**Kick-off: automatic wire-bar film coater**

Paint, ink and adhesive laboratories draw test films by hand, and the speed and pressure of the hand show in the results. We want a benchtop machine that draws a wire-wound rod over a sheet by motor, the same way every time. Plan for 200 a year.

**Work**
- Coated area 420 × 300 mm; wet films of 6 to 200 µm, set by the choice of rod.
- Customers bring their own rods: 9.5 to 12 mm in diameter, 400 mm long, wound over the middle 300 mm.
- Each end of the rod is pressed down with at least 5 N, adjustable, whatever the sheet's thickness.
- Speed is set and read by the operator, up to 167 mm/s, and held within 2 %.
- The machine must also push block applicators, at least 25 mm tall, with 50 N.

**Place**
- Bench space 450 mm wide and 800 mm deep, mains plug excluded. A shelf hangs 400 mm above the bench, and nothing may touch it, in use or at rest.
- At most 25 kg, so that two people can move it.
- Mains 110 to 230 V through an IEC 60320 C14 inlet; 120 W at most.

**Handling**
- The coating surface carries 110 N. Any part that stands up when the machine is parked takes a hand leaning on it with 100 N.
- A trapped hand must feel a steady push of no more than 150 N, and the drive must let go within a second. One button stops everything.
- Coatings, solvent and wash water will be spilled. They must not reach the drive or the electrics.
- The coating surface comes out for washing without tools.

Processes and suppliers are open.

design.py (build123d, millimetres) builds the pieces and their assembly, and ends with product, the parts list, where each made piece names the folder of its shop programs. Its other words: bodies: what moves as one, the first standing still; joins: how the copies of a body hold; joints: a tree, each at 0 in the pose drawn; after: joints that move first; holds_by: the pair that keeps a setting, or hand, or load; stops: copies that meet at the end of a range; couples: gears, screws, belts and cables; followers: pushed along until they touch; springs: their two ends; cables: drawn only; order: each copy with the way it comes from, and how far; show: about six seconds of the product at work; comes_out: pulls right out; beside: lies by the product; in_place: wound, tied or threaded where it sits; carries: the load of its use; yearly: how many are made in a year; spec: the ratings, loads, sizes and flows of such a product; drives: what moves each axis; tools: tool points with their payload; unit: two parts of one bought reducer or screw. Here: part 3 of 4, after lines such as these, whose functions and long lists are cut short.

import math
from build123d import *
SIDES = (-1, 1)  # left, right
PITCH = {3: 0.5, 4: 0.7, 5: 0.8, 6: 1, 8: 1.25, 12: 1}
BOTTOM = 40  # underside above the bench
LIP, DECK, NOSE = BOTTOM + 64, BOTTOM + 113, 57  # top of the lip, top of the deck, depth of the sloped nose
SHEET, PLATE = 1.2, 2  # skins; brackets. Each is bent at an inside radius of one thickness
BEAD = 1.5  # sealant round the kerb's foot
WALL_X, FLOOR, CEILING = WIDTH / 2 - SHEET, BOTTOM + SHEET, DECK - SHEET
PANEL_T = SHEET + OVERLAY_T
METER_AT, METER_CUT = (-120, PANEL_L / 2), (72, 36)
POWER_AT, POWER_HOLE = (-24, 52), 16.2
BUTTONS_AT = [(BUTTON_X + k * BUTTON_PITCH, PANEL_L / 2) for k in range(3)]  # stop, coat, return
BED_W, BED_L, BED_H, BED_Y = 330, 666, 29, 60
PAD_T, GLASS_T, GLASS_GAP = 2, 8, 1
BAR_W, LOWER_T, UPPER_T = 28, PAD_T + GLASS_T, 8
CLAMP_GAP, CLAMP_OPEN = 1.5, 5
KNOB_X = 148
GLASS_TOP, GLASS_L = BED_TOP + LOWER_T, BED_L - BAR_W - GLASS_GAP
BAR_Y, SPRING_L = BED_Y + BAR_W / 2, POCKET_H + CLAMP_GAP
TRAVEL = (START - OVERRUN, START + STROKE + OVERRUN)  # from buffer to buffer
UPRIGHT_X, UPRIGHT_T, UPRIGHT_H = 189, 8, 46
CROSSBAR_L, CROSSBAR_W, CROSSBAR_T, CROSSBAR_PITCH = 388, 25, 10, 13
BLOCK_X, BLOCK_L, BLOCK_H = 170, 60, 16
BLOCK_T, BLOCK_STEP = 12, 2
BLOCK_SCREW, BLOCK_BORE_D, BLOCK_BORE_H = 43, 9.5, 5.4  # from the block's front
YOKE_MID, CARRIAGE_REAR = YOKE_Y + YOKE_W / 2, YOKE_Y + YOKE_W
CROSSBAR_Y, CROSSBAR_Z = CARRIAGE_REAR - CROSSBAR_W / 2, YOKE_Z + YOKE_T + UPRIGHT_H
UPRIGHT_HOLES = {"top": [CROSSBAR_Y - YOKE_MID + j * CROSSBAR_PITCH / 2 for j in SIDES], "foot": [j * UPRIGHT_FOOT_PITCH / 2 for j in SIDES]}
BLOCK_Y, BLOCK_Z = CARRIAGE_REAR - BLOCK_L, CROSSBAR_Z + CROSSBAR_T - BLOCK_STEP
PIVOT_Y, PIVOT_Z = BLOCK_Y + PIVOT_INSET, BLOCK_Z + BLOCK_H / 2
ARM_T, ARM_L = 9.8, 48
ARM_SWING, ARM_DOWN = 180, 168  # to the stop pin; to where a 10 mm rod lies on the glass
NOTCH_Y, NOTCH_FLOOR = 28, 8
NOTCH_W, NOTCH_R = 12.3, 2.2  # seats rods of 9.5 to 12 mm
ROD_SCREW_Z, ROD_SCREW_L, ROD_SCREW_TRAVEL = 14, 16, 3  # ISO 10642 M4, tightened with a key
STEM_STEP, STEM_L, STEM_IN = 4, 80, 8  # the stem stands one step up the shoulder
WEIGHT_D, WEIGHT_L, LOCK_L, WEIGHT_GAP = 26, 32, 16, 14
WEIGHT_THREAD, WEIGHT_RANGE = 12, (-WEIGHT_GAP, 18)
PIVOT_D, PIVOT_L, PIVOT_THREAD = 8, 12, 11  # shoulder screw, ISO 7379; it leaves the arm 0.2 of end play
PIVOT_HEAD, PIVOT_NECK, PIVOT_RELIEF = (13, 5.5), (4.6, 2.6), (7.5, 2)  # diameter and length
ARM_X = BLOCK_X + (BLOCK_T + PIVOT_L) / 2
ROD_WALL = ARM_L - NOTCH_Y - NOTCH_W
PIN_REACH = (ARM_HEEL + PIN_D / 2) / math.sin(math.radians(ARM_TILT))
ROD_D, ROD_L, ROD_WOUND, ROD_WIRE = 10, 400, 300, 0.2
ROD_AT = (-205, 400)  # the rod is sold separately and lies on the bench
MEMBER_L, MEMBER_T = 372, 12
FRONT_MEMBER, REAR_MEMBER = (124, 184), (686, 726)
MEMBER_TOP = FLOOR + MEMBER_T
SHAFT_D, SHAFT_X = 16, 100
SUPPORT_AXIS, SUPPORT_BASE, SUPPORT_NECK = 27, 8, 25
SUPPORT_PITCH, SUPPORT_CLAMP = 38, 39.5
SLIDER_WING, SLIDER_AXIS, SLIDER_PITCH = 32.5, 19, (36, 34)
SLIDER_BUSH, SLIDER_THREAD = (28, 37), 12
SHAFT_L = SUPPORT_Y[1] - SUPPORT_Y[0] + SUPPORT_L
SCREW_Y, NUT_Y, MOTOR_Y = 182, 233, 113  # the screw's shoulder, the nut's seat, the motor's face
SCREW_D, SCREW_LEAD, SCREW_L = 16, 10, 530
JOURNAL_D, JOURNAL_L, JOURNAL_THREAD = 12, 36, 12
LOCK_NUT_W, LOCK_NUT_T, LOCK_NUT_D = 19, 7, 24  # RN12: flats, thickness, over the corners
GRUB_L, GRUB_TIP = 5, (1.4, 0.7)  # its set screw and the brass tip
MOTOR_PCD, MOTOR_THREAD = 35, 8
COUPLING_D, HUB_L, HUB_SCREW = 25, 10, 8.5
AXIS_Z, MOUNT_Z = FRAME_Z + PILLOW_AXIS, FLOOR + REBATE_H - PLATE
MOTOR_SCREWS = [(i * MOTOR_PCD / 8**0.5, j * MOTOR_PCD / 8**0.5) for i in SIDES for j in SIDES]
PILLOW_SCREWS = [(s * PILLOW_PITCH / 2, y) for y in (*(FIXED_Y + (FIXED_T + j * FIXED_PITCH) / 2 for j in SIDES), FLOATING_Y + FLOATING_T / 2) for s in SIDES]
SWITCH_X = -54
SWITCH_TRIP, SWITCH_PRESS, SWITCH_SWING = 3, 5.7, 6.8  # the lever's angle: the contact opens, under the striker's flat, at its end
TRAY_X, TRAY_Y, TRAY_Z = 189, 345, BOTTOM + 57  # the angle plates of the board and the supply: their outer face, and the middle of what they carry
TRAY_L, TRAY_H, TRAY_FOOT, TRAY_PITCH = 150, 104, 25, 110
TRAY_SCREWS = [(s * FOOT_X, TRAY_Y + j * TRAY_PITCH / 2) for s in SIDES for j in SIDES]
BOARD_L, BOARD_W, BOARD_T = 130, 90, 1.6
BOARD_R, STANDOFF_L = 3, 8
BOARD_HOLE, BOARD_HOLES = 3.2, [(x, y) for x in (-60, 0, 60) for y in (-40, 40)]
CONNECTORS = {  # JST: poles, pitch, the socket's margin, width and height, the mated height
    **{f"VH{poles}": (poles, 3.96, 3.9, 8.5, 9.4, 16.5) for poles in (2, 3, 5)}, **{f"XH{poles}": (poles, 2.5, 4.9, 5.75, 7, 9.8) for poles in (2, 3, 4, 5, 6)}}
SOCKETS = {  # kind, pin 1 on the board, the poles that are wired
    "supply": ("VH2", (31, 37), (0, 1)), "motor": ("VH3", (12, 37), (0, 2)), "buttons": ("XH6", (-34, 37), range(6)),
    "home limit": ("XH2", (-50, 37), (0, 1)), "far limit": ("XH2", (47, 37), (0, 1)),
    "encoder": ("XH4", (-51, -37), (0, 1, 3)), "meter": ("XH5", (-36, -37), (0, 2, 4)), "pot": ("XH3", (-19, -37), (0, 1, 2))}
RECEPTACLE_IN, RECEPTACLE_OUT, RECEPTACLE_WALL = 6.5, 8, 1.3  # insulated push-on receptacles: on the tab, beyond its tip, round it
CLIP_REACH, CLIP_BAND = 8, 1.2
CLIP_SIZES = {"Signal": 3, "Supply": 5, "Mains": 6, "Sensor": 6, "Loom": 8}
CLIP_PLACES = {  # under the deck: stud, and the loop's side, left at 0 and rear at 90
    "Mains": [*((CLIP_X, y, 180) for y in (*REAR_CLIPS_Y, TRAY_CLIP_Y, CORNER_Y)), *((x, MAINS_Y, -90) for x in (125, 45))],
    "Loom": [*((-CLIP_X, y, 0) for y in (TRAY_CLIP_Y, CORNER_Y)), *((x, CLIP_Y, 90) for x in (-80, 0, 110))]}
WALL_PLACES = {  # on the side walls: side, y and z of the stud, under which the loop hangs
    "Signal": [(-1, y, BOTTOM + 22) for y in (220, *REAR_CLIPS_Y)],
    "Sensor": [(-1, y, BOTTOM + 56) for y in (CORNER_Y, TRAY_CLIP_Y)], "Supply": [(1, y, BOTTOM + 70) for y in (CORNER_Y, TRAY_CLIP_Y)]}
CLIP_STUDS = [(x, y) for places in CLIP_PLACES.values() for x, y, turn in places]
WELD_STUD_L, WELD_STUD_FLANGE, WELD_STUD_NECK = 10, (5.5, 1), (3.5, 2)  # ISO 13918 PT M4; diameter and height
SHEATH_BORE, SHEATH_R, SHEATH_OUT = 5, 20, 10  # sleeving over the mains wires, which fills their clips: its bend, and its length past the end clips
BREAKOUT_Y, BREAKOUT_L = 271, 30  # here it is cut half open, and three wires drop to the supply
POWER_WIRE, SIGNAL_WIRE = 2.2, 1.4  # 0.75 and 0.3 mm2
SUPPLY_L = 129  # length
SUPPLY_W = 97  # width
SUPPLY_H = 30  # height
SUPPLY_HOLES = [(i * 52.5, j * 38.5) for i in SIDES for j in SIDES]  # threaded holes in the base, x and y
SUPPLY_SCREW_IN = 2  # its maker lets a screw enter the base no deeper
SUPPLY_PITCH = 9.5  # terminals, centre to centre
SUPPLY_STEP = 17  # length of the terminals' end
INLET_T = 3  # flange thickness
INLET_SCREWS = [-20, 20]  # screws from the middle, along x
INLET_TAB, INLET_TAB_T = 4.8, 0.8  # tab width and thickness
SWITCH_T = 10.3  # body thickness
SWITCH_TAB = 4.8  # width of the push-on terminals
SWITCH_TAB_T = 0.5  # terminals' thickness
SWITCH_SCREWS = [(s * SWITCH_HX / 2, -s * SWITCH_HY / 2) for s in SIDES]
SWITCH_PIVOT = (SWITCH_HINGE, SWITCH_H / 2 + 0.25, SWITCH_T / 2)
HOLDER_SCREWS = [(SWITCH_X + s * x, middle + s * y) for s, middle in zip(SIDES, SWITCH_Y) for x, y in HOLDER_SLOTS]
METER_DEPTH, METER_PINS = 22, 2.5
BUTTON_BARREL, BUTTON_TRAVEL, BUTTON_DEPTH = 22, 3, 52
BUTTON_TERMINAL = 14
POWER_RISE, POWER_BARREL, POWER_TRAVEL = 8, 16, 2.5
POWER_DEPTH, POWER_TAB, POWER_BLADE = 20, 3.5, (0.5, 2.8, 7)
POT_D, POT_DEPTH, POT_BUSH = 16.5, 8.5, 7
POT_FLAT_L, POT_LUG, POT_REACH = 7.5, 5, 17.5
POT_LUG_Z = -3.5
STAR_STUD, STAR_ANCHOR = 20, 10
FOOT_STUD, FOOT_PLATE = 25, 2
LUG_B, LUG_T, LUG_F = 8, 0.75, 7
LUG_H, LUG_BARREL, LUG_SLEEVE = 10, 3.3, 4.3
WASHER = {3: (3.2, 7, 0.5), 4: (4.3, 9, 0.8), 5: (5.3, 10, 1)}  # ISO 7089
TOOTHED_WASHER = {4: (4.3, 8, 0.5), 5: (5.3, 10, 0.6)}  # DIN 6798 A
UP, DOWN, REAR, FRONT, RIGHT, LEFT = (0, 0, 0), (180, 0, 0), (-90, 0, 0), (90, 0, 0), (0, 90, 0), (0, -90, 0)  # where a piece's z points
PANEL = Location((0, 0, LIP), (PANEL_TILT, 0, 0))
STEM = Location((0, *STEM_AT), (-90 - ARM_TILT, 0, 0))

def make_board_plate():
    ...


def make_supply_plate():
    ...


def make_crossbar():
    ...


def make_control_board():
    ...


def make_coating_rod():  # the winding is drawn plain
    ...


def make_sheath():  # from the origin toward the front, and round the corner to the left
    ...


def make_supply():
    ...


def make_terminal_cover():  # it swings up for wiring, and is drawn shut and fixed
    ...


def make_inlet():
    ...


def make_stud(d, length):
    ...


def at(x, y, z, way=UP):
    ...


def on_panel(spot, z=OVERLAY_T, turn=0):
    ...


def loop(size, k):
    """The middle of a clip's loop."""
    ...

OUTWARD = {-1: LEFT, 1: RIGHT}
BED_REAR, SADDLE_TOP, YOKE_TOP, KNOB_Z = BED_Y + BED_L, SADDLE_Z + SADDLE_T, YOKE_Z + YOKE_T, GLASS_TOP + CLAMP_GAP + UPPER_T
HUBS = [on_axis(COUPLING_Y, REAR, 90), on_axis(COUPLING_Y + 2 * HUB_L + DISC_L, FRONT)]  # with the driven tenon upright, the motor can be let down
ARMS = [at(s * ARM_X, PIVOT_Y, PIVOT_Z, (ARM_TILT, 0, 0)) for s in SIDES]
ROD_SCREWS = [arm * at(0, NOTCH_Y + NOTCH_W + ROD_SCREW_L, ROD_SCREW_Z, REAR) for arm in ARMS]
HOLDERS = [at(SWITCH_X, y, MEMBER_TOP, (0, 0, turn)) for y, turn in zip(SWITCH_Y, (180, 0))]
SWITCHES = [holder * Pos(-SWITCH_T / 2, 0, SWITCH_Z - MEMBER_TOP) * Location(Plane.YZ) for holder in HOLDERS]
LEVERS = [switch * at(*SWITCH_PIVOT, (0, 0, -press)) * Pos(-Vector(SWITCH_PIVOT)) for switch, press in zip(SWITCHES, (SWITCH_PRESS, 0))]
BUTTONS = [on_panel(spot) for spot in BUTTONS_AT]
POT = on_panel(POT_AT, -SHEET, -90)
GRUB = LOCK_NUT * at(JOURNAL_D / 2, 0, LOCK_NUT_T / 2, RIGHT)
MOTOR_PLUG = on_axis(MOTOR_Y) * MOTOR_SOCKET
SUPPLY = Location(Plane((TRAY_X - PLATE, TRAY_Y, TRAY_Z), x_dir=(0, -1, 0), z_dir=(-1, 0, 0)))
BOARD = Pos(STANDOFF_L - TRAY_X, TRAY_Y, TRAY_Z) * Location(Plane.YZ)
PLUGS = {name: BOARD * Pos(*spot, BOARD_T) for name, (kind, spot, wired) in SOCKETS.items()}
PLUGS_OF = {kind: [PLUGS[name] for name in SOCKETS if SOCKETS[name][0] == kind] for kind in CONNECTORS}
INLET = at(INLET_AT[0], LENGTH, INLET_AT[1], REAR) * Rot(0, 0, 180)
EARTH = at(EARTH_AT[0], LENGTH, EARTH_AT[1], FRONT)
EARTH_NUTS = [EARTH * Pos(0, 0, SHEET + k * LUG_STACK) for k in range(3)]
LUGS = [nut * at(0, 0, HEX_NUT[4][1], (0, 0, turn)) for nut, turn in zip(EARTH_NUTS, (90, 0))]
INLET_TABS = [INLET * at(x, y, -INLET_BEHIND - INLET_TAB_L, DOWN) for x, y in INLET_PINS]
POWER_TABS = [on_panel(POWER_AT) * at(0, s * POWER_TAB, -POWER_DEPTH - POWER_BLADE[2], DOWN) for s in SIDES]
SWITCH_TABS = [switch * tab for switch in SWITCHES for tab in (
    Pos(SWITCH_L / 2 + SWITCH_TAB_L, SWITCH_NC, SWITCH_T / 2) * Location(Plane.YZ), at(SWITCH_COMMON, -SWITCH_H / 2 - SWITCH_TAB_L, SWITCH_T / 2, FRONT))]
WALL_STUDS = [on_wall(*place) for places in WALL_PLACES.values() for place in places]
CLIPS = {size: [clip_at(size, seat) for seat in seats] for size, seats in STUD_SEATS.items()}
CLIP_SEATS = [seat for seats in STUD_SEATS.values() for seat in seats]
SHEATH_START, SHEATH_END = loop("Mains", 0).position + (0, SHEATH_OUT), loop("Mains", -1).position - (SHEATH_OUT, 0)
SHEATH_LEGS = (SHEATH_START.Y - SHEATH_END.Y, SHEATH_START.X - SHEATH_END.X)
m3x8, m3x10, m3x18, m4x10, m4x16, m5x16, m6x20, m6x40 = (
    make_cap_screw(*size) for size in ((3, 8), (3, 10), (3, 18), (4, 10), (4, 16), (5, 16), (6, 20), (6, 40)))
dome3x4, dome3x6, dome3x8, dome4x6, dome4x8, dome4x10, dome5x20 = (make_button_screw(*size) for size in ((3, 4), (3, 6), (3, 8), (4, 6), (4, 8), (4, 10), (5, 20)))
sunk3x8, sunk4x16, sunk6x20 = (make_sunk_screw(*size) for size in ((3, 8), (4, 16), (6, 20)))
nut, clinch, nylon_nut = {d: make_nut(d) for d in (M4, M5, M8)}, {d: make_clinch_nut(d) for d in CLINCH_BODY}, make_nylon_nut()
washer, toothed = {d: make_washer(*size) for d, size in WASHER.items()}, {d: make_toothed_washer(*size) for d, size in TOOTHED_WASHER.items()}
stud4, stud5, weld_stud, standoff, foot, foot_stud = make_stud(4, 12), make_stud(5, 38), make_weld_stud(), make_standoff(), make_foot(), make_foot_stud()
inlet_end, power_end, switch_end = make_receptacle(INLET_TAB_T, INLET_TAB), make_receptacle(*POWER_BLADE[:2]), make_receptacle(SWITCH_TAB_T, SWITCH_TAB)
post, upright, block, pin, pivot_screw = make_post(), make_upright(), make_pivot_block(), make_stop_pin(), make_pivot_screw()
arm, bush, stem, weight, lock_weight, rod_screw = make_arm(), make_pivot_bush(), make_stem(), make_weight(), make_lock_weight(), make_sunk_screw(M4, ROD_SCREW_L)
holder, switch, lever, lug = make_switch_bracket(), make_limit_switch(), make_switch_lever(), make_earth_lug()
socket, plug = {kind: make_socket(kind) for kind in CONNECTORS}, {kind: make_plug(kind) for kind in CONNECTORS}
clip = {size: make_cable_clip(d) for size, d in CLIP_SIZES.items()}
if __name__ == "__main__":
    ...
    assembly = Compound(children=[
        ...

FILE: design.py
        at(0, CROSSBAR_Y, CROSSBAR_Z) * make_crossbar(),  # Crossbar-1
        *[at(s * UPRIGHT_X, YOKE_MID + y, CROSSBAR_Z + CROSSBAR_T) * m4x16 for s in SIDES for y in UPRIGHT_HOLES["top"]],  # Crossbar screw
        *[at(s * BLOCK_X, BLOCK_Y, BLOCK_Z) * block for s in SIDES],  # Pivot block
        *[at(s * BLOCK_X, BLOCK_Y + BLOCK_SCREW, BLOCK_Z + BLOCK_H - BLOCK_BORE_H) * m5x16 for s in SIDES],  # Pivot block screw
        *[at(s * (BLOCK_X - BLOCK_T / 2), PIVOT_Y + PIN_REACH, PIVOT_Z, OUTWARD[s]) * pin for s in SIDES],  # Stop pin
        *[at(s * (BLOCK_X + BLOCK_T / 2), PIVOT_Y, PIVOT_Z, OUTWARD[s]) * pivot_screw for s in SIDES],  # Pivot screw

        *[place * arm for place in ARMS],  # Arm
        *[at(s * ARM_X + j * ARM_T / 2, PIVOT_Y, PIVOT_Z, OUTWARD[j]) * bush for s in SIDES for j in SIDES],  # Pivot bush
        *[place * rod_screw for place in ROD_SCREWS],  # Rod screw
        *[place * STEM * Pos(0, 0, STEM_L - STEM_IN) * stem for place in ARMS],  # Stem
        *[place * STEM * Pos(0, 0, WEIGHT_GAP) * weight for place in ARMS],  # Weight
        *[place * STEM * Pos(0, 0, WEIGHT_GAP + WEIGHT_L) * lock_weight for place in ARMS],  # Lock weight
        at(*ROD_AT, ROD_D / 2 + ROD_WIRE, REAR) * make_coating_rod(),  # Coating rod-1

        *[place * holder for place in HOLDERS],  # Switch bracket
        *[at(x, y, MEMBER_TOP + PLATE) * washer[4] for x, y in HOLDER_SCREWS],  # Switch bracket washer
        *[at(x, y, MEMBER_TOP + PLATE + WASHER[4][2]) * m4x10 for x, y in HOLDER_SCREWS],  # Switch bracket screw
        *[place * switch for place in SWITCHES],  # Limit switch
        *[place * lever for place in LEVERS],  # Limit switch lever
        *[place * Pos(x, y, SWITCH_T) * m3x18 for place in SWITCHES for x, y in SWITCH_SCREWS],  # Limit switch screw
        *[place * at(x, y, -PLATE, DOWN) * washer[3] for place in SWITCHES for x, y in SWITCH_SCREWS],  # Limit switch washer
        *[place * at(x, y, -PLATE - WASHER[3][2], DOWN) * nylon_nut for place in SWITCHES for x, y in SWITCH_SCREWS],  # Limit switch nut
        *[place * switch_end for place in SWITCH_TABS],  # Limit switch receptacle

        INLET * make_inlet(),  # Mains inlet-1
        *[INLET * at(x, 0, -SHEET, DOWN) * clinch[3] for x in INLET_SCREWS],  # Inlet nut
        *[INLET * Pos(x, 0, INLET_T) * sunk3x8 for x in INLET_SCREWS],  # Inlet screw
        *[place * inlet_end for place in INLET_TABS],  # Inlet receptacle
        EARTH * make_stud(4, 16),  # Earth stud-1
        *[place * nut[4] for place in EARTH_NUTS],  # Earth nut
        *[place * lug for place in LUGS],  # Earth lug
        *[place * Pos(0, 0, LUG_T) * toothed[4] for place in LUGS],  # Earth washer

        SUPPLY * make_supply(),  # Power supply-1
        SUPPLY * make_terminal_cover(),  # Terminal cover-1
        at(TRAY_X, TRAY_Y, FLOOR, (0, 0, 180)) * make_supply_plate(),  # Supply plate-1
        *[SUPPLY * at(x, y, -PLATE, DOWN) * dome3x4 for x, y in SUPPLY_HOLES],  # Supply screw
        at(-TRAY_X, TRAY_Y, FLOOR) * make_board_plate(),  # Board plate-1
        *[at(x, y, FLOOR + PLATE) * clinch[4] for x, y in TRAY_SCREWS],  # Plate nut
        *[at(x, y, BOTTOM, DOWN) * toothed[4] for x, y in TRAY_SCREWS],  # Plate washer
        *[at(x, y, BOTTOM - TOOTHED_WASHER[4][2], DOWN) * dome4x6 for x, y in TRAY_SCREWS],  # Plate screw
        BOARD * make_control_board(),  # Control board-1
        *[BOARD * Pos(x, y, -STANDOFF_L) * standoff for x, y in BOARD_HOLES],  # Standoff
        *[BOARD * Pos(x, y, BOARD_T) * dome3x6 for x, y in BOARD_HOLES],  # Board screw
        *[place * socket["VH2"] for place in PLUGS_OF["VH2"]],  # Power socket
        *[place * plug["VH2"] for place in PLUGS_OF["VH2"]],  # Power plug
        *[place * socket["VH3"] for place in PLUGS_OF["VH3"]],  # Drive socket
        *[place * plug["VH3"] for place in PLUGS_OF["VH3"]],  # Drive plug
        *[place * socket["XH2"] for place in PLUGS_OF["XH2"]],  # Two-pole socket
        *[place * plug["XH2"] for place in PLUGS_OF["XH2"]],  # Two-pole plug
        *[place * socket["XH3"] for place in PLUGS_OF["XH3"]],  # Three-pole socket
        *[place * plug["XH3"] for place in PLUGS_OF["XH3"]],  # Three-pole plug
        *[place * socket["XH4"] for place in PLUGS_OF["XH4"]],  # Four-pole socket
        *[place * plug["XH4"] for place in PLUGS_OF["XH4"]],  # Four-pole plug
        *[place * socket["XH5"] for place in PLUGS_OF["XH5"]],  # Five-pole socket
        *[place * plug["XH5"] for place in PLUGS_OF["XH5"]],  # Five-pole plug
        *[place * socket["XH6"] for place in PLUGS_OF["XH6"]],  # Six-pole socket
        *[place * plug["XH6"] for place in PLUGS_OF["XH6"]],  # Six-pole plug
        *[at(x, y, DECK, DOWN) * stud4 for x, y in CLIP_STUDS],  # Clip stud
        *[place * weld_stud for place in WALL_STUDS],  # Wall stud
        *[place * clip["Signal"] for place in CLIPS["Signal"]],  # Signal clip
        *[place * clip["Supply"] for place in CLIPS["Supply"]],  # Supply clip
        *[place * clip["Mains"] for place in CLIPS["Mains"]],  # Mains clip
        *[place * clip["Sensor"] for place in CLIPS["Sensor"]],  # Sensor clip
        *[place * clip["Loom"] for place in CLIPS["Loom"]],  # Loom clip
        *[seat * Pos(0, 0, 2 * CLIP_BAND) * washer[4] for seat in CLIP_SEATS],  # Clip washer
        *[seat * Pos(0, 0, 2 * CLIP_BAND + WASHER[4][2]) * nut[4] for seat in CLIP_SEATS],  # Clip nut
        Pos(SHEATH_START) * make_sheath(),  # Mains sleeve-1
    ])


# Wiring
X, Y, Z = Vector(1, 0, 0), Vector(0, 1, 0), Vector(0, 0, 1)
LOW_RUN, SWITCH_RUN = FLOOR + 4, MEMBER_TOP + 10  # heights at which wires pass under the carriage and under a limit switch
RISE_X, GATHER_X = -135, -112  # the limit switches' wires leave the floor; the sensors' wires gather in the nose
PLUG_X, PLATE_ROOM = -156, 10  # wires from the wall come to their plugs in this plane, and keep so far from their clip and from the board's plate
LOOM_X = 128  # the front loom begins here
MAINS_RUN, RISER_PITCH = (665, 640), 5  # y at which the mains wires climb and reach their sleeve; between those that drop to the supply


def point(place, x=0, y=0, z=0):
    return (place * Pos(x, y, z)).position


def way(place):
    return point(place, z=1) - point(place)


FACING = way(PANEL)


def wire(d, colour, *corners):
    """A wire along straight runs, with round bends at the corners; in the corner of the mains sleeve it follows the sleeve."""
    corners = [Vector(c) for c in corners]
    runs = [(b - a).normalized() for a, b in zip(corners, corners[1:])]
    through, sleeved = [(corners[0], runs[0])], SHEATH_START - Y * SHEATH_LEGS[0]
    for corner, before, after in zip(corners[1:], runs, runs[1:]):
        radius = SHEATH_R + corner.X - sleeved.X if (corner - sleeved).length < SHEATH_BORE else 3.3 * d
        reach = radius * math.tan(math.radians(before.get_angle(after)) / 2)
        through += [(corner - before * reach, before), (corner + after * reach, after)]
    through.append((corners[-1], runs[-1]))
    return {"d": d, "finish": f"{colour} plastic", "through": [["frame", p, run] for p, run in through]}


def out_of(tab, reach):
    """A wire's start in the receptacle on a tab, and its first corner."""
    return point(tab, z=RECEPTACLE_OUT), point(tab, z=RECEPTACLE_OUT + reach)


def plug_end(place, kind, pole):
    return point(place, pole * CONNECTORS[kind][1], 0, CONNECTORS[kind][-1])


def on_board(name, k):
    """Where the k-th wire of a plug on the board ends."""
    kind, spot, wired = SOCKETS[name]
    return plug_end(PLUGS[name], kind, wired[k])


def into_plug(name, k, run):
    """From the wire's place in the loom down into its plug on the board."""
    end = on_board(name, k)
    return (run.X, end.Y - 25, run.Z), (run.X, end.Y, end.Z), end


def from_wall(name, k, run):
    """From the wire's place in its last clip on the wall, round the board's plate into its plug."""
    end = on_board(name, k)
    s = math.copysign(1, run.Y - TRAY_Y)
    edge = Vector(PLUG_X, TRAY_Y + s * (TRAY_L / 2 - PLATE_ROOM), (run.Z + 3 * end.Z) / 4)
    return run - Y * s * PLATE_ROOM, edge, (PLUG_X, end.Y, end.Z), end


def terminal(k):
    return point(SUPPLY, SUPPLY_L / 2 - SUPPLY_STEP / 2 + SUPPLY_PITCH * 0.35, 3 - SUPPLY_W / 2 + (k + 0.5) * SUPPLY_PITCH, SUPPLY_H - 11.5)


def into_supply(k, run):
    end, y = terminal(k), BREAKOUT_Y + RISER_PITCH * (k - 1)
    return (run.X, y, run.Z), (end.X, y, end.Z), end


def lane(size, k, radius, angle):
    """A wire's place in the bundle that a clip holds."""
    return point(loop(size, k) * Rot(0, angle, 0), radius)


def along_loom(x, place, name, k):
    """From x in the front loom round the left corner to the board."""
    front, side = (lane("Loom", j, *place) for j in (-1, 0))
    return (x, front.Y, front.Z), (side.X, front.Y, front.Z), *into_plug(name, k, side)


def mains_wires():
    (live, _), (neutral, _), (earth, turn) = (out_of(tab, 9) for tab in INLET_TABS)
    a, b, c = (lane("Mains", 0, 1.3, angle) for angle in (150, 30, 270))
    lugs = [point(place, LUG_F + LUG_H, 0, LUG_BARREL / 2) for place in LUGS]

    def up_to_clips(start, run):
        return (start.X, MAINS_RUN[0], start.Z), (run.X, MAINS_RUN[1], run.Z)

    def to_switch(side, angle, tab, y):
        front, (end, foot) = lane("Mains", -1, 1.3, angle), out_of(tab, 4.5)
        return (side.X, front.Y, side.Z), (front.X - 30, front.Y, front.Z), (foot.X, y, foot.Z + 16), (foot.X, y, foot.Z), foot, end

    above, beside = lugs[0] + Z * 8, lugs[1] + X * 8
    return [
        wire(POWER_WIRE, "brown", live, *up_to_clips(live, a), *to_switch(a, 150, POWER_TABS[1], 82)),
        wire(POWER_WIRE, "brown", *into_supply(0, b)[::-1], *to_switch(b, 30, POWER_TABS[0], 87)),
        wire(POWER_WIRE, "blue", neutral, *up_to_clips(neutral, b), *into_supply(1, b)),
        wire(POWER_WIRE, "green", earth, turn, (turn.X, turn.Y, above.Z), above, lugs[0]),
        wire(POWER_WIRE, "green", lugs[1], beside, *up_to_clips(beside, c), *into_supply(2, c)),
    ]


def power_wires():
    wires = []
    for pole, (colour, k, motor_colour) in enumerate((("red", 5, "orange"), ("black", 4, "purple"))):
        place, start, run = (1.6, 45 + 90 * pole), terminal(k), lane("Supply", -1, 1.3, 180 * pole)
        to_wall = start - Y * PLATE_ROOM, run + Y * PLATE_ROOM, (run.X, lane("Loom", -1, *place).Y, run.Z)
        wires.append(wire(POWER_WIRE, colour, start, *to_wall, *along_loom(LOOM_X, place, "supply", pole)))
        place, start, x = (1.6, 225 + 90 * pole), plug_end(MOTOR_PLUG, "VH5", pole), -50 - 4 * pole
        wires.append(wire(POWER_WIRE, motor_colour, start, (x, start.Y, start.Z), (x, lane("Loom", -1, *place).Y, start.Z), *along_loom(x, place, "motor", pole)))
    return wires


def signal_wires():  # a limit switch's two wires are twisted together from its lower receptacle on, and drawn side by side
    wires = []
    for k, colour in enumerate(("red", "white", "yellow")):  # stop, coat, return
        for pole, s in enumerate(SIDES):
            end, place = point(BUTTONS[k], 0, s * BUTTON_TERMINAL, -BUTTON_DEPTH), (3.2, 90 * (k - 1) + 15 * s)
            bend = end - FACING * 8
            wires.append(wire(SIGNAL_WIRE, colour, end, bend, (end.X, lane("Loom", -1, *place).Y, bend.Z), *along_loom(end.X - BUTTONS_AT[-1][0] + LOOM_X, place, "buttons", 2 * k + pole)))
    for k, (name, s) in enumerate(zip(("home limit", "far limit"), SIDES)):
        (closed, corner), (common, _) = (out_of(tab, 5.5) for tab in SWITCH_TABS[2 * k:2 * k + 2])
        starts = [closed, corner, (SWITCH_X, corner.Y, SWITCH_RUN), Vector(SWITCH_X, common.Y + 6 * s, SWITCH_RUN)], [common]
        for pole, start in enumerate(starts):
            run, y = lane("Signal", -k, 0.75, 180 * pole), start[-1].Y
            wires.append(wire(SIGNAL_WIRE, "grey", *start, (SWITCH_X, y, LOW_RUN), (RISE_X, y, LOW_RUN), (run.X, y, run.Z), *from_wall(name, pole, run)))
    return wires


def sensor_wires():  # they run along the left wall, apart from the mains and the motor's wires
    wires, colours = [], {"encoder": ("orange", "white", "black"), "meter": ("red", "grey", "black"), "pot": ("yellow", "purple", "black")}
    for pole in range(3):  # the pot's first wire, 5 V, goes to the clockwise end of its track, so the speed rises clockwise
        lug, pin = point(POT, (1 - pole) * POT_LUG, -POT_REACH, POT_LUG_Z), point(on_panel(METER_AT), (pole - 1) * METER_PINS, 0, -METER_DEPTH - 6)
        starts = {"encoder": [plug_end(MOTOR_PLUG, "VH5", 2 + pole)], "meter": [pin, pin - FACING * (8 + 2 * pole)], "pot": [lug, lug - X * 20, lug - X * 20 - Z * 22]}
        for k, (name, start) in enumerate(starts.items()):
            first, run = (lane("Sensor", j, 2 if k + pole else 0, 45 * (3 * k + pole)) for j in (0, 1))
            across = [Vector(GATHER_X, start[-1].Y, start[-1].Z)] if start[-1].X > GATHER_X else []
            wires.append(wire(SIGNAL_WIRE, colours[name][pole], *start, *across, first - Y * PLATE_ROOM, *from_wall(name, pole, run)))
    return wires


# Product


def each(name, count, first=1):
    return [f"{name}-{k}" for k in range(first, first + count)]


def made(folder, material, finish, **more):
    return {"folder": folder, "material": material, "finish": finish, **more}


def bought(name, material, finish, grams, *threads, **more):
    return {"bought": name, "material": material, "finish": finish, "grams": grams, **({"threads": list(threads)} if threads else {}), **more}


def thread(male, d, start, end, pitch=None):
    return {"male": male, "d": d, "pitch": pitch or PITCH[d], "from": start, "to": end}


def put(copies, side=Z, travel=40):
    return {"put": [copies] if isinstance(copies, str) else copies, "from": side, "travel": travel}


def lead(copies, *path):
    return {"put": copies, "path": path}


def group(name, first, *steps):
    return {"group": name, "steps": [{"put": [first] if isinstance(first, str) else first}, *steps]}


def swung_in(copy, corner, hand):
    """A cross member comes up slantwise between the side flanges, and is swung round its left corner down onto them."""
    return {**lead([copy], X * 55, Z * -100), "turn": {"at": (-MEMBER_L / 2, corner, FLOOR), "axis": Vector(0, -0.1, hand).normalized(), "angle": 55}}


def joined(copies, to, how):
    return [[copy, to, how] for copy in copies]


STEEL, ALUMINIUM, STAINLESS, FREE_CUTTING = "steel DC01", "aluminium 6061-T6", "stainless steel 304", "stainless steel 303"
MILD_STEEL, SHEET_ALUMINIUM = "mild steel S235", "aluminium 5052-H32"
RUBBER, ACETAL, PAINT = "rubber NBR", "acetal (POM)", "#a8ab98 paint"
HANDS = {"left": 1, "right": 2}
PLUG_NAMES = {"VH2": "Power", "VH3": "Drive", "XH2": "Two-pole", "XH3": "Three-pole", "XH4": "Four-pole", "XH5": "Five-pole", "XH6": "Six-pole"}
ALL_SOCKETS, ALL_PLUGS = ([copy for kind, name in PLUG_NAMES.items() for copy in each(f"{name} {part}", len(PLUGS_OF[kind]))] for part in ("socket", "plug"))
DECK_CLIPS = [copy for size in CLIP_PLACES for copy in each(f"{size} clip", len(CLIPS[size]))]
WALL_CLIPS = [(f"{size} clip-{k + 1}", place[0]) for size, places in WALL_PLACES.items() for k, place in enumerate(places)]  # with their side
WALL_STUDS_OF = {s: [f"Wall stud-{k + 1}" for k, (copy, side) in enumerate(WALL_CLIPS) if side == s] for s in SIDES}
WEIGHT_BACK, LOCK_OFF = (360 * mm / PITCH[6] for mm in (WEIGHT_RANGE[1], STEM_L - STEM_IN - WEIGHT_GAP - WEIGHT_L))
ROD_SEATS = [point(arm, 0, NOTCH_Y + NOTCH_W - ROD_D / 2, NOTCH_FLOOR + ROD_D / 2) for arm in ARMS]
KNOB_SHUT, KNOB_OPEN = 360 * CLAMP_GAP / PITCH[5], 360 * (CLAMP_GAP + UPPER_T - STAR_STUD) / PITCH[5]

METER = "LED panel voltmeter, 3 digits, red, 24 V 0.5 W, snap-in 72 x 36"
POWER_SWITCH = "latching push switch 16 mm, 250 V 5 A"
POTENTIOMETER = "rotary potentiometer 16 mm, 10k linear, D shaft 15, M7"
STOP_BUTTON, RUN_BUTTON = (f"push button 22 mm, bezel 25, momentary, flush, 1 {contact}, 250 V 5 A" for contact in ("NC", "NO"))
STAR_KNOB, RUBBER_FOOT = "star knob 25, M5x20 stud", "rubber levelling foot 30 x 25, stud M8 x 25, 35 kg"
MOTOR = "DC planetary gear motor 42 mm, 24 V 2 A 48 W, 3:1, 1000 rpm, 0.3 N m, with encoder 12 V, 100 pulses, and keyed 5-pole plug"
COUPLING = "Oldham coupling 25 x 28, clamp hubs 8 and 10, 1.7 N m, offset to 2 mm"
BALL_SCREW = "ball screw and nut 16 x 10, thread 530 long, ends machined to order, 10.8 kN"
FIXED_UNIT = "ball screw support unit BK12, with its pair of angular contact bearings, preloaded and sealed"
LIMIT_SWITCH = "lever microswitch V3, roller lever 25 mm, 5 A 250 V"
POWER_SUPPLY = "enclosed power supply 24 V 108 W, 4.5 A, 85-264 V AC, 129 x 97 x 30"
STANDARD = {
    "CLINCH M3": ["Glass stop nut", "Inlet nut"], "CLINCH M4": ["Cover nut", "Plate nut"],
    "STUD M4x12": ["Clip stud"], "STUD M4x16": ["Earth stud"], "STUD M5x38": ["Bed stud"], "STANDOFF M3x8": ["Standoff"],
    "ISO4762 M3x8": ["Motor screw"], "ISO4762 M3x10": ["Hub screw"], "ISO4762 M3x18": ["Limit switch screw"],
    "ISO4762 M4x10": ["Clamp bar screw", "Switch bracket screw"], "ISO4762 M4x16": ["Shaft clamp screw", "Crossbar screw"],
    "ISO4762 M5x16": ["Support screw", "Saddle screw", "Nut bracket screw", "Pivot block screw"],
    "ISO4762 M6x20": ["Yoke screw"], "ISO4762 M6x40": ["Bearing block screw"],
    "ISO7380 M3x4": ["Supply screw"], "ISO7380 M3x6": ["Board screw"], "ISO7380 M3x8": ["Glass stop screw"], "ISO7380 M4x6": ["Cover screw", "Plate screw"],
    "ISO7380 M4x8": ["Striker screw", "Motor bracket screw"], "ISO7380 M4x10": ["Member screw"], "ISO7380 M5x20": ["Ball nut screw"],
    "ISO10642 M3x8": ["Inlet screw"], "ISO10642 M4x16": ["Upright screw", "Rod screw"], "ISO10642 M6x20": ["Post screw"],
    "ISO4032 M4": ["Earth nut", "Clip nut"], "ISO4032 M5": ["Bed nut", "Stud nut"], "ISO4032 M8": ["Foot nut"], "ISO10511 M3": ["Limit switch nut"],
    "ISO7089 M3": ["Motor washer", "Limit switch washer"], "ISO7089 M4": ["Switch bracket washer", "Clip washer"], "ISO7089 M5": ["Stud washer"],
    "BEARING 6000": ["Floating bearing inner ring", "Floating bearing outer ring"],
}
IN_VIEW = ("Crossbar screw", "Pivot block screw", "Upright screw", "Rod screw", "Glass stop screw", "Inlet screw", "Cover screw", "Member screw", "Plate screw")

product = {
    "name": "Automatic wire-bar film coater",
    "yearly": 200,
    "pieces": {
        "Housing": made("housing", STEEL, PAINT),
        "Left side": made("left_side", STEEL, PAINT),
        "Right side": made("right_side", STEEL, PAINT),
        "Kerb": made("kerb", MILD_STEEL, PAINT),
        "Front member": made("front_member", ALUMINIUM, "aluminium"),
        "Rear member": made("rear_member", ALUMINIUM, "aluminium"),
        "Supply plate": made("supply_plate", SHEET_ALUMINIUM, "aluminium"),
        "Board plate": made("board_plate", SHEET_ALUMINIUM, "aluminium"),
        "Bottom cover": made("bottom_cover", STEEL, PAINT),
        "Bed support": made("bed_support", STEEL, PAINT),
        "Panel overlay": made("overlay", "PC", "#cfd8d2 plastic"),
        "Glass pad": made("glass_pad", RUBBER, "#8fc0dc plastic"),  # light blue rubber
        "Glass stop": made("glass_stop", ACETAL, "white plastic"),
        "Bed spacer": made("bed_spacer", ALUMINIUM, "aluminium"),
        "Lower clamp bar": made("lower_clamp_bar", ALUMINIUM, "aluminium"),
        "Upper clamp bar": made("upper_clamp_bar", ALUMINIUM, "aluminium"),
        "Clamp spring": made("clamp_spring", STAINLESS, "stainless steel"),
        "Buffer": made("buffer", RUBBER, "black rubber"),
        "Motor bracket": made("motor_bracket", STEEL, "zinc steel"),
        "Nut bracket": made("nut_bracket", ALUMINIUM, "aluminium"),
        "Saddle": made("saddle", ALUMINIUM, "aluminium"),
        "Striker": made("striker", STEEL, "zinc steel"),
        "Post": made("post", ALUMINIUM, "aluminium"),
        "Yoke": made("yoke", ALUMINIUM, "aluminium"),
        "Upright": made("upright", STAINLESS, "stainless steel"),
        "Crossbar": made("crossbar", STAINLESS, "stainless steel"),
        "Pivot block": made("pivot_block", STAINLESS, "stainless steel"),
        "Arm": made("arm", STAINLESS, "stainless steel", threads=[thread(False, 4, (0, ARM_L, ROD_SCREW_Z), (0, NOTCH_Y + NOTCH_W, ROD_SCREW_Z))]),
        "Weight": made("weight", FREE_CUTTING, "stainless steel"),
        "Lock weight": made("lock_weight", FREE_CUTTING, "stainless steel"),
        "Switch bracket": made("switch_bracket", STEEL, "zinc steel"),
        "Control board": made("control_board", "FR4", "green plastic"),

        "Glass bed": bought(f"float glass {BED_W} x {GLASS_L} x {GLASS_T}, edges ground", "glass", "light blue glass", 4200),
        "Coating rod": bought("wire-wound coating rod 10 x 400, wound over 300", STAINLESS, "stainless steel", 255),
        "Foot": bought(RUBBER_FOOT, "rubber", "black rubber", 16),
        "Foot stud": bought(RUBBER_FOOT, "zinc steel", "zinc steel", 19, thread(True, 8, (0, 0, 0), (0, 0, FOOT_STUD))),
        "Clamp knob": bought(STAR_KNOB, "PA6-GF30", "black plastic", 4.5),
        "Clamp knob stud": bought(STAR_KNOB, "zinc steel", "zinc steel", 5, thread(True, 5, (0, 0, 0), (0, 0, -STAR_STUD))),
        "Guide shaft": bought(f"linear shaft {SHAFT_D} h6 x {SHAFT_L:.0f}, hardened, ground and hard chromed", "hardened shaft steel", "chrome", 940),
        "Shaft support": bought("shaft support SK16", "aluminium", "aluminium", 45, thread(False, 4, (-0.75, 0, SUPPORT_CLAMP), (-SUPPORT_NECK / 2, 0, SUPPORT_CLAMP))),
        "Ball bush": bought("housed linear ball bush 16, block 50 x 44 x 38.5, 774 N", "aluminium", "aluminium", 200,
                            *[thread(False, 5, (i * SLIDER_PITCH[0] / 2, j * SLIDER_PITCH[1] / 2, 0), (i * SLIDER_PITCH[0] / 2, j * SLIDER_PITCH[1] / 2, SLIDER_THREAD)) for i in SIDES for j in SIDES]),
        "Gear motor": bought(MOTOR, "steel", "zinc steel", 560, *[thread(False, 3, (x, y, 0), (x, y, -MOTOR_THREAD)) for x, y in MOTOR_SCREWS]),
        "Motor shaft": bought(MOTOR, "steel", "bright steel", 10),
        "Motor plug": bought(MOTOR, "PA6", "white plastic", 1.5),
        "Motor hub": bought(COUPLING, "aluminium", "aluminium", 13, thread(False, 3, (HUB_SCREW, 0.5, HUB_L / 2), (HUB_SCREW, 8, HUB_L / 2))),
        "Driven hub": bought(COUPLING, "aluminium", "aluminium", 12, thread(False, 3, (HUB_SCREW, 0.5, HUB_L / 2), (HUB_SCREW, 8, HUB_L / 2))),
        "Coupling disc": bought(COUPLING, ACETAL, "black plastic", 3),
        "Ball screw": bought(BALL_SCREW, "bearing steel", "bright steel", 815, thread(True, 12, (0, 0, -JOURNAL_L), (0, 0, JOURNAL_THREAD - JOURNAL_L))),
        "Ball nut": bought(BALL_SCREW, "bearing steel", "grey steel", 241),
        "Fixed bearing block": bought(FIXED_UNIT, "steel", "blackened steel", 375),
        "Fixed bearing inner ring": bought(FIXED_UNIT, "bearing steel", "bright steel", 25),  # both rings and their collars
        "Floating bearing block": bought("ball screw support unit BF12, for a bearing 6000", "steel", "blackened steel", 270),
        "Circlip": bought("shaft circlip DIN 471 10 x 1, groove 9.6 x 1.1", "spring steel", "blackened spring steel", 0.4),
        "Bearing lock nut": bought("ball screw lock nut RN12, M12 x 1, 19 x 19 x 7", "steel", "blackened steel", 13, thread(False, 12, (0, 0, 0), (0, 0, LOCK_NUT_T)),
                                   thread(False, 3, (LOCK_NUT_D / 2, 0, LOCK_NUT_T / 2), (JOURNAL_D / 2, 0, LOCK_NUT_T / 2))),
        "Lock nut screw": bought("set screw with brass tip M3 x 5, socket 1.5", "steel, 45H", "blackened steel", 0.2, thread(True, 3, (0, 0, GRUB_TIP[1]), (0, 0, GRUB_L))),
        "Pivot screw": bought("shoulder screw 8 x 12, M6, ISO 7379, 12.9, nickel plated", "alloy steel 12.9", "nickel", 11.9, thread(True, 6, (0, 0, -PIVOT_NECK[1]), (0, 0, -PIVOT_THREAD))),
        "Pivot bush": bought("flanged composite bush 8 x 10 x 5.5, flange 15", "mild steel strip with sintered bronze and PTFE lining", "tin", 1.9),
        "Stop pin": bought("hardened dowel pin 6 m6 x 24, steel, ISO 8734", "hardened steel, 60 HRC", "bright steel", 5.3),
        "Stem": bought("threaded stud M6 x 80, hexagon socket, 12.9, zinc flake", "alloy steel 12.9", "zinc steel", 14, thread(True, 6, (0, 0, 0), (0, 0, -STEM_L))),
        "Speed meter": bought(METER, "ABS", "dark grey plastic", 22),
        "Meter window": bought(METER, "PC", "#1c0c10 plastic", 2),
        "Meter digits": bought(METER, "PC", "#ff2a20 plastic", 4),
        "Power switch": bought(POWER_SWITCH, "PA6", "black plastic", 6, thread(True, POWER_BARREL, (0, 0, 0), (0, 0, -10), 1)),
        "Power button": bought(POWER_SWITCH, "PC", "#d01c30 plastic", 1),
        "Power switch nut": bought(POWER_SWITCH, "brass", "nickel", 3, thread(False, POWER_BARREL, (0, 0, 0), (0, 0, 3), 1)),
        "Potentiometer": bought(POTENTIOMETER, "zinc steel", "zinc steel", 6.5, thread(True, POT_BUSH, (0, 0, 1), (0, 0, 7), 0.75)),
        "Potentiometer shaft": bought(POTENTIOMETER, "aluminium", "aluminium", 1.2),
        "Potentiometer nut": bought(POTENTIOMETER, "brass", "nickel", 0.8, thread(False, POT_BUSH, (0, 0, 0), (0, 0, 2.5), 0.75)),
        "Speed knob": bought("control knob for shaft 6 mm D, 21 x 14, black", "ABS", "black plastic", 3),
        **{f"{role} {part}": bought(unit, material, finish, grams, *threads)
           for role, unit, bezel, face in (("Stop", STOP_BUTTON, "dark grey plastic", "#c8142c plastic"), ("Run", RUN_BUTTON, "chrome", "white plastic"))
           for part, material, finish, grams, threads in (
               ("bezel", "ABS", bezel, 9, [thread(True, BUTTON_BARREL, (0, 0, -1), (0, 0, -14), 1.5)]), ("button", "PC", face, 2.5, []),
               ("ring nut", "PA6", "grey plastic", 2, [thread(False, BUTTON_BARREL, (0, 0, -PANEL_T), (0, 0, -PANEL_T - 5), 1.5)]), ("contacts", "PA6", "grey plastic", 19, []))},
        "Limit switch": bought(LIMIT_SWITCH, "PBT", "black plastic", 6.1),
        "Limit switch lever": bought(LIMIT_SWITCH, STAINLESS, "stainless steel", 0.84),
        "Mains inlet": bought("IEC appliance inlet C14, 10 A, with fuse, screwed, 4.8 mm tabs", "PA6", "black plastic", 18),  # its drawer holds a 5 x 20 fuse, T 2 A, left undrawn
        "Earth lug": bought("crimp ring terminal M4, 0.5-1.5 mm2", "copper", "tin", 0.6),
        **{name: bought(f"toothed lock washer DIN 6798 A{TOOTHED_WASHER[d][0]}", "spring steel", "zinc steel", grams)
           for name, d, grams in (("Earth washer", 4, 0.1), ("Cover washer", 4, 0.1), ("Member washer", 4, 0.1), ("Plate washer", 4, 0.1), ("Bed washer", 5, 0.2))},
        **{name: bought(f"push-on receptacle {w} x {t}, crimped, fully insulated", "PA6", "red plastic", 0.6) for name, t, w in (
            ("Inlet receptacle", INLET_TAB_T, INLET_TAB), ("Power switch receptacle", *POWER_BLADE[:2]), ("Limit switch receptacle", SWITCH_TAB_T, SWITCH_TAB))},
        "Power supply": bought(POWER_SUPPLY, "aluminium", "aluminium", 340, *[thread(False, 3, (x, y, 0), (x, y, SUPPLY_SCREW_IN)) for x, y in SUPPLY_HOLES]),
        "Terminal cover": bought(POWER_SUPPLY, "PC", "clear", 2),
        # a plug latches in its socket and pulls out by hand; the two are listed as one unit
        **{f"{name} {part}": bought(f"JST {kind[:2]} connector, {kind[2]} poles, keyed, {10 if 'VH' in kind else 3} A", "PA6", "white plastic", 0.5)
           for kind, name in PLUG_NAMES.items() for part in ("socket", "plug")},
        "Kerb seal": bought(f"MS polymer seam sealant, bead {BEAD}", "rubber", "grey rubber", 4),
        "Wall stud": bought(f"weld stud M4 x {WELD_STUD_L}, ISO 13918 PT, steel 4.8, copper plated", MILD_STEEL, "copper plated steel", 0.88,
                            thread(True, 4, (0, 0, WELD_STUD_NECK[1]), (0, 0, WELD_STUD_L))),
        "Mains sleeve": bought(f"insulating sleeving, bore {SHEATH_BORE}, wall 0.5, 600 V, {sum(SHEATH_LEGS):.0f} long", "PVC", "black plastic", 7.8, flexible=True),
        **{f"{size} clip": bought(f"nylon P-clip {d} mm, 10 wide, M4, black", "PA6", "black plastic", 0.6, flexible=True) for size, d in CLIP_SIZES.items()},
        **{name: {"bought": size, **({"finish": "stainless steel"} if name in IN_VIEW else {})} for size, names in STANDARD.items() for name in names},
    },
    "bodies": {
        "frame": ["Housing-1"],
        "carriage": ["Saddle-1", "Nut bracket-1", "Ball nut-1", "Striker-1", "Yoke-1", "Crossbar-1", *each("Ball bush", 4), *each("Ball nut screw", 4), *each("Saddle screw", 16),
                     *each("Nut bracket screw", 4), *each("Upright screw", 4), *each("Crossbar screw", 4),
                     *[copy for name in ("Striker screw", "Post", "Post screw", "Yoke screw", "Upright", "Pivot block", "Pivot block screw", "Stop pin", "Pivot screw") for copy in each(name, 2)]],
        "spindle": ["Ball screw-1", "Motor shaft-1", "Motor hub-1", "Coupling disc-1", "Driven hub-1", *each("Hub screw", 2), "Fixed bearing inner ring-1",
                    "Bearing lock nut-1", "Lock nut screw-1", "Floating bearing inner ring-1", "Circlip-1"],
        **{f"{hand} arm": [f"Arm-{k}", f"Stem-{k}", *each("Pivot bush", 2, 2 * k - 1)] for hand, k in HANDS.items()},
        **{f"{hand} {body}": [f"{name}-{k}" for name in names] for hand, k in HANDS.items() for body, names in (
            ("weight", ["Weight"]), ("lock weight", ["Lock weight"]), ("rod screw", ["Rod screw"]), ("knob", ["Clamp knob", "Clamp knob stud"]))},
        "clamp bar": ["Upper clamp bar-1"],
        "home lever": ["Limit switch lever-1"], "far lever": ["Limit switch lever-2"],
        "stop button": ["Stop button-1"], "coat button": ["Run button-1"], "return button": ["Run button-2"], "power button": ["Power button-1"],
        "speed knob": ["Potentiometer shaft-1", "Speed knob-1"],
    },
    # The screws of the carriage and the drive, the pivot screws and the stems are set with medium threadlocker; no join is listed for it
    "joins": [
        *joined(["Left side-1", "Right side-1"], "Housing-1", "weld"),
        ["Kerb-1", "Housing-1", "weld"],  # TIG stitches in the notches only, side and side about, with the deck clamped flat
        *joined(["Kerb-1", "Housing-1"], "Kerb seal-1", "glue"),
        *joined(WALL_STUDS_OF[-1], "Left side-1", "weld"), *joined(WALL_STUDS_OF[1], "Right side-1", "weld"),  # by capacitor discharge, which leaves no mark outside
        *joined(each("Mains clip", len(CLIPS["Mains"])), "Mains sleeve-1", "clamp"),
        *joined(each("Cover nut", 4), "Left side-1", "press"), *joined(each("Cover nut", 4, 5), "Right side-1", "press"),
        *joined(each("Plate nut", 2) + each("Standoff", len(BOARD_HOLES)), "Board plate-1", "press"), *joined(each("Plate nut", 2, 3), "Supply plate-1", "press"),
        *joined(["Earth stud-1", *each("Inlet nut", 2), *each("Clip stud", len(CLIP_STUDS))], "Housing-1", "press"),
        *joined(each("Bed stud", 4) + each("Glass stop nut", 4), "Bed support-1", "press"),
        ["Panel overlay-1", "Housing-1", "glue"], ["Glass pad-1", "Bed support-1", "glue"],  # adhesive films
        ["Glass bed-1", "Glass pad-1", "rests"],  # between the clamp bar and the stops; it is lifted over the stops and drawn out to the rear
        ["Speed meter-1", "Housing-1", "snap"], ["Circlip-1", "Ball screw-1", "snap"], ["Speed knob-1", "Potentiometer shaft-1", "press"],
        *[[f"{name}-{k + 1}", f"Guide shaft-{k // 2 + 1}", how] for name, how in (("Shaft support", "clamp"), ("Buffer", "press")) for k in range(4)],
        ["Motor hub-1", "Motor shaft-1", "clamp"], ["Driven hub-1", "Ball screw-1", "clamp"],
        *[[f"Stop pin-{k}", f"Pivot block-{k}", "press"] for k in HANDS.values()],
        *joined(each("Pivot bush", 2), "Arm-1", "press"), *joined(each("Pivot bush", 2, 3), "Arm-2", "press"),
        *joined(ALL_SOCKETS, "Control board-1", "solder"),
        *joined(each("Inlet receptacle", 3), "Mains inlet-1", "press"), *joined(each("Power switch receptacle", 2), "Power switch-1", "press"),
        *[[f"Limit switch receptacle-{k + 1}", f"Limit switch-{k // 2 + 1}", "press"] for k in range(4)],
    ],
    "joints": [
        {"name": "carriage", "type": "slide", "on": "frame", "moves": "carriage", "at": (0, NUT_Y, AXIS_Z), "axis": Y, "range": TRAVEL},
        {"name": "spindle", "type": "hinge", "on": "frame", "moves": "spindle", "at": (0, SCREW_Y, AXIS_Z), "axis": Y},
        *[joint for hand, k in HANDS.items() for joint in (
            {"name": f"{hand} arm", "type": "hinge", "on": "carriage", "moves": f"{hand} arm", "at": point(ARMS[k - 1]), "axis": X, "range": [0, ARM_SWING], "holds_by": "hand"},
            {"name": f"{hand} weight", "type": "screw", "on": f"{hand} arm", "moves": f"{hand} weight", "at": point(ARMS[k - 1] * STEM), "axis": Y, "pitch": PITCH[6],
             "range": [360 * mm / PITCH[6] for mm in WEIGHT_RANGE], "after": {f"{hand} lock weight": WEIGHT_BACK}, "holds_by": [f"Weight-{k}", f"Lock weight-{k}"]},
            {"name": f"{hand} lock weight", "type": "screw", "on": f"{hand} arm", "moves": f"{hand} lock weight", "at": point(ARMS[k - 1] * STEM), "axis": Y, "pitch": PITCH[6],
             "range": [0, LOCK_OFF], "comes_out": True},
            {"name": f"{hand} rod screw", "type": "screw", "on": f"{hand} arm", "moves": f"{hand} rod screw", "at": point(ROD_SCREWS[k - 1]), "axis": -way(ROD_SCREWS[k - 1]), "pitch": PITCH[4],
             "range": [360 * mm / PITCH[4] for mm in (-ROD_WALL, ROD_SCREW_TRAVEL)], "comes_out": True},
            {"name": f"{hand} knob", "type": "screw", "on": "frame", "moves": f"{hand} knob", "at": (SIDES[k - 1] * KNOB_X, BAR_Y, KNOB_Z), "axis": -Z, "pitch": PITCH[5], "range": [KNOB_OPEN, KNOB_SHUT], "comes_out": True})],
        {"name": "clamp", "type": "slide", "on": "frame", "moves": "clamp bar", "at": (0, BAR_Y, KNOB_Z), "axis": Z, "range": [-CLAMP_GAP, CLAMP_OPEN - CLAMP_GAP]},
        *[{"name": name, "type": "hinge", "on": "frame", "moves": name, "at": point(place, *SWITCH_PIVOT), "axis": -way(place), "range": [-press, SWITCH_SWING - press]}
          for name, place, press in zip(("home lever", "far lever"), SWITCHES, (SWITCH_PRESS, 0))],
        *[{"name": name, "type": "slide", "on": "frame", "moves": name, "at": point(place), "axis": -FACING, "range": [0, BUTTON_TRAVEL]}
          for name, place in zip(("stop button", "coat button", "return button"), BUTTONS)],
        {"name": "power button", "type": "slide", "on": "frame", "moves": "power button", "at": point(on_panel(POWER_AT)), "axis": -FACING, "range": [0, POWER_TRAVEL]},
        {"name": "speed knob", "type": "hinge", "on": "frame", "moves": "speed knob", "at": point(POT), "axis": -FACING, "range": [-150, 150]},
    ],

    "stops": [
        {"joint": "carriage", "at": TRAVEL[0], "between": ["Ball bush-1", "Buffer-1"]},
        {"joint": "carriage", "at": TRAVEL[1], "between": ["Ball bush-2", "Buffer-2"]},
        *[{"joint": f"{hand} arm", "at": angle, "between": [f"Arm-{k}", f"Stop pin-{k}"]} for hand, k in HANDS.items() for angle in (0, ARM_SWING)],
        {"joint": "clamp", "at": -CLAMP_GAP, "between": ["Upper clamp bar-1", "Lower clamp bar-1"]},
    ],
    "couples": [{"follows": "spindle", "drive": "carriage", "ratio": -360 / SCREW_LEAD, "between": ["Ball screw-1", "Ball nut-1"], "unit": True}],
    "followers": [
        {"joint": "clamp", "between": ["Upper clamp bar-1", "Clamp knob-1", "Clamp knob-2"], "toward": 1},
        {"joint": "home lever", "between": ["Limit switch lever-1", "Striker-1"], "toward": -1},
        {"joint": "far lever", "between": ["Limit switch lever-2", "Striker-1"], "toward": -1},
    ],
    "springs": [{"copy": f"Clamp spring-{k + 1}", "from": ["frame", (s * KNOB_X, BAR_Y, GLASS_TOP)], "to": ["clamp bar", (s * KNOB_X, BAR_Y, GLASS_TOP + SPRING_L)]} for k, s in enumerate(SIDES)],
    # The motor runs light on 0.25 A and gives 170 N at its rated 2 A (0.3 N m, 10 mm lead, 90 %). The board allows it 1.5 A, or 120 N, to coat, and 1 A, or 75 N, to return;
    # the preloaded bearings, the wipers and the seals take about 35 N of either
    "drives": [{"joint": "carriage", "by": ["Gear motor-1", "Motor shaft-1"], "rated": 120, "peak": 120, "speed": 167}],
    "tools": [{"on": f"Arm-{k}", "at": ROD_SEATS[k - 1], "payload_kg": 0.125} for k in HANDS.values()],  # each arm carries half the rod
    # Rails: mains 110 to 230 V, 1.1 A: inlet with a T 2 A fuse, live through the power switch to the supply; earth under its own nut on its own stud,
    #        and from there to the supply; toothed washers bond bed, members, plates and cover through the paint.
    #        24 V, 4.5 A from the supply to the board (fuse 4 A), relays and meter; from that 12 V, 0.1 A for the chips and the encoder, and 5 V, 1 mA for the pot.
    # Motor, 24 V 2 A: MOSFET, through the coat and return relays; pair "motor", 0.75 mm2. The board holds the speed, limits the current, and drops the relay
    #        after 0.4 s at the limit. With both relays out a 4.7 ohm resistor brakes the motor, with 3 A at first, within the overrun.
    # Encoder, 12 V 15 mA, 30 pulses a mm: three wires "encoder" to the board's speed input. Speed pot and meter: three wires each. Signal wires are 0.3 mm2.
    # Stop button (NC): feeds both relay coils, so it cuts the motor off. Coat and return buttons (NO): latch their relay. Their three pairs share the plug "buttons".
    # Limit switches (NC): each in series with its relay's coil; pairs "far limit", "home limit". If these are swapped, coating doesn't start from home.
    # Nothing on the carriage is electric. The looms are made up on the bench, the pot's with the pot soldered to it, and are only plugged or screwed in the housing.
    "cables": mains_wires() + power_wires() + signal_wires() + sensor_wires(),
    # The welded housing is gauged (the deck within 1 of its height over the flanges) and coated before the kerb is sealed
    "order": [
        {"put": ["Housing-1"]},
        put(each("Clip stud", len(CLIP_STUDS))), put("Earth stud-1", Y), put(each("Inlet nut", 2), -Y),
        put("Kerb-1"),
        group("left side", "Left side-1", put(each("Cover nut", 4)), put(WALL_STUDS_OF[-1], X)), put("@left side", -X, 60),
        group("right side", "Right side-1", put(each("Cover nut", 4, 5)), put(WALL_STUDS_OF[1], -X)), put("@right side", X, 60),
        {"put": ["Kerb seal-1"], "in_place": "poured"},
        swung_in("Front member-1", FRONT_MEMBER[1], 1), swung_in("Rear member-1", REAR_MEMBER[0], -1),
        put(each("Member washer", 4), -Z), put(each("Member screw", 4), -Z),
        *[step for k in range(1, 5) for step in (group(f"foot {k}", [f"Foot-{k}", f"Foot stud-{k}"], put(f"Foot nut-{k}")), put(f"@foot {k}", -Z))],

        group("inlet", "Mains inlet-1", put(each("Inlet receptacle", 3), -Y)), put("@inlet", Y, 60), put(each("Inlet screw", 2), Y),
        put("Earth nut-1", -Y, 20), *[put(copy, -Y, 20) for k in (1, 2) for copy in (f"Earth lug-{k}", f"Earth washer-{k}", f"Earth nut-{k + 1}")],
        group("supply", "Supply plate-1", put(each("Plate nut", 2, 3)), put(["Power supply-1", "Terminal cover-1"], -X), put(each("Supply screw", 4), X)),
        group("sockets", "Control board-1", put(ALL_SOCKETS, X)),
        group("board", "Board plate-1", put(each("Plate nut", 2)), put(each("Standoff", len(BOARD_HOLES)), -X), put("@sockets", X),
              put(each("Board screw", len(BOARD_HOLES)), X), put(ALL_PLUGS, X)),
        lead(["@supply"], X * -48, Z * -150), lead(["@board"], X * 48, Z * -150), put(each("Plate washer", 4), -Z), put(each("Plate screw", 4), -Z),
        put(DECK_CLIPS, -Z, 20), {"put": ["Mains sleeve-1"], "in_place": "threaded"},
        put(each("Clip washer", len(CLIP_STUDS)), -Z, 130), put(each("Clip nut", len(CLIP_STUDS)), -Z, 130),
        *[put(copy, X * -side, 20) for k, (clip, side) in enumerate(WALL_CLIPS, len(CLIP_STUDS) + 1) for copy in (clip, f"Clip washer-{k}", f"Clip nut-{k}")],
        put("Panel overlay-1", FACING), put(["Speed meter-1", "Meter window-1", "Meter digits-1"], FACING),
        put(["Power switch-1", "Power button-1"], FACING), put("Power switch nut-1", -FACING, 30), put(each("Power switch receptacle", 2), -FACING, 20),
        put(["Potentiometer-1", "Potentiometer shaft-1"], -FACING, 20), put("Potentiometer nut-1", FACING), put("Speed knob-1", FACING),
        *[step for role, k in (("Stop", 1), ("Run", 1), ("Run", 2)) for step in (
            put([f"{role} bezel-{k}", f"{role} button-{k}"], FACING), *[lead([f"{role} {part}-{k}"], FACING * -18, X * -30 * (k - 1) - X, Z * -120) for part in ("ring nut", "contacts")])],

        group("screw", ["Ball screw-1", "Ball nut-1"], put(["Fixed bearing block-1", "Fixed bearing inner ring-1"], -Y, 60), put("Bearing lock nut-1", -Y),
              put("Lock nut screw-1", way(GRUB)), put("Driven hub-1", -Y), put("Hub screw-2", way(HUBS[1] * Rot(*FRONT))),
              put(["Floating bearing inner ring-1", "Floating bearing outer ring-1"], Y), put("Circlip-1", Y), put("Floating bearing block-1", Y)),
        lead(["@screw"], Z * 45, Y * -12, Z * 80), put(each("Bearing block screw", len(PILLOW_SCREWS)), Z, 120),
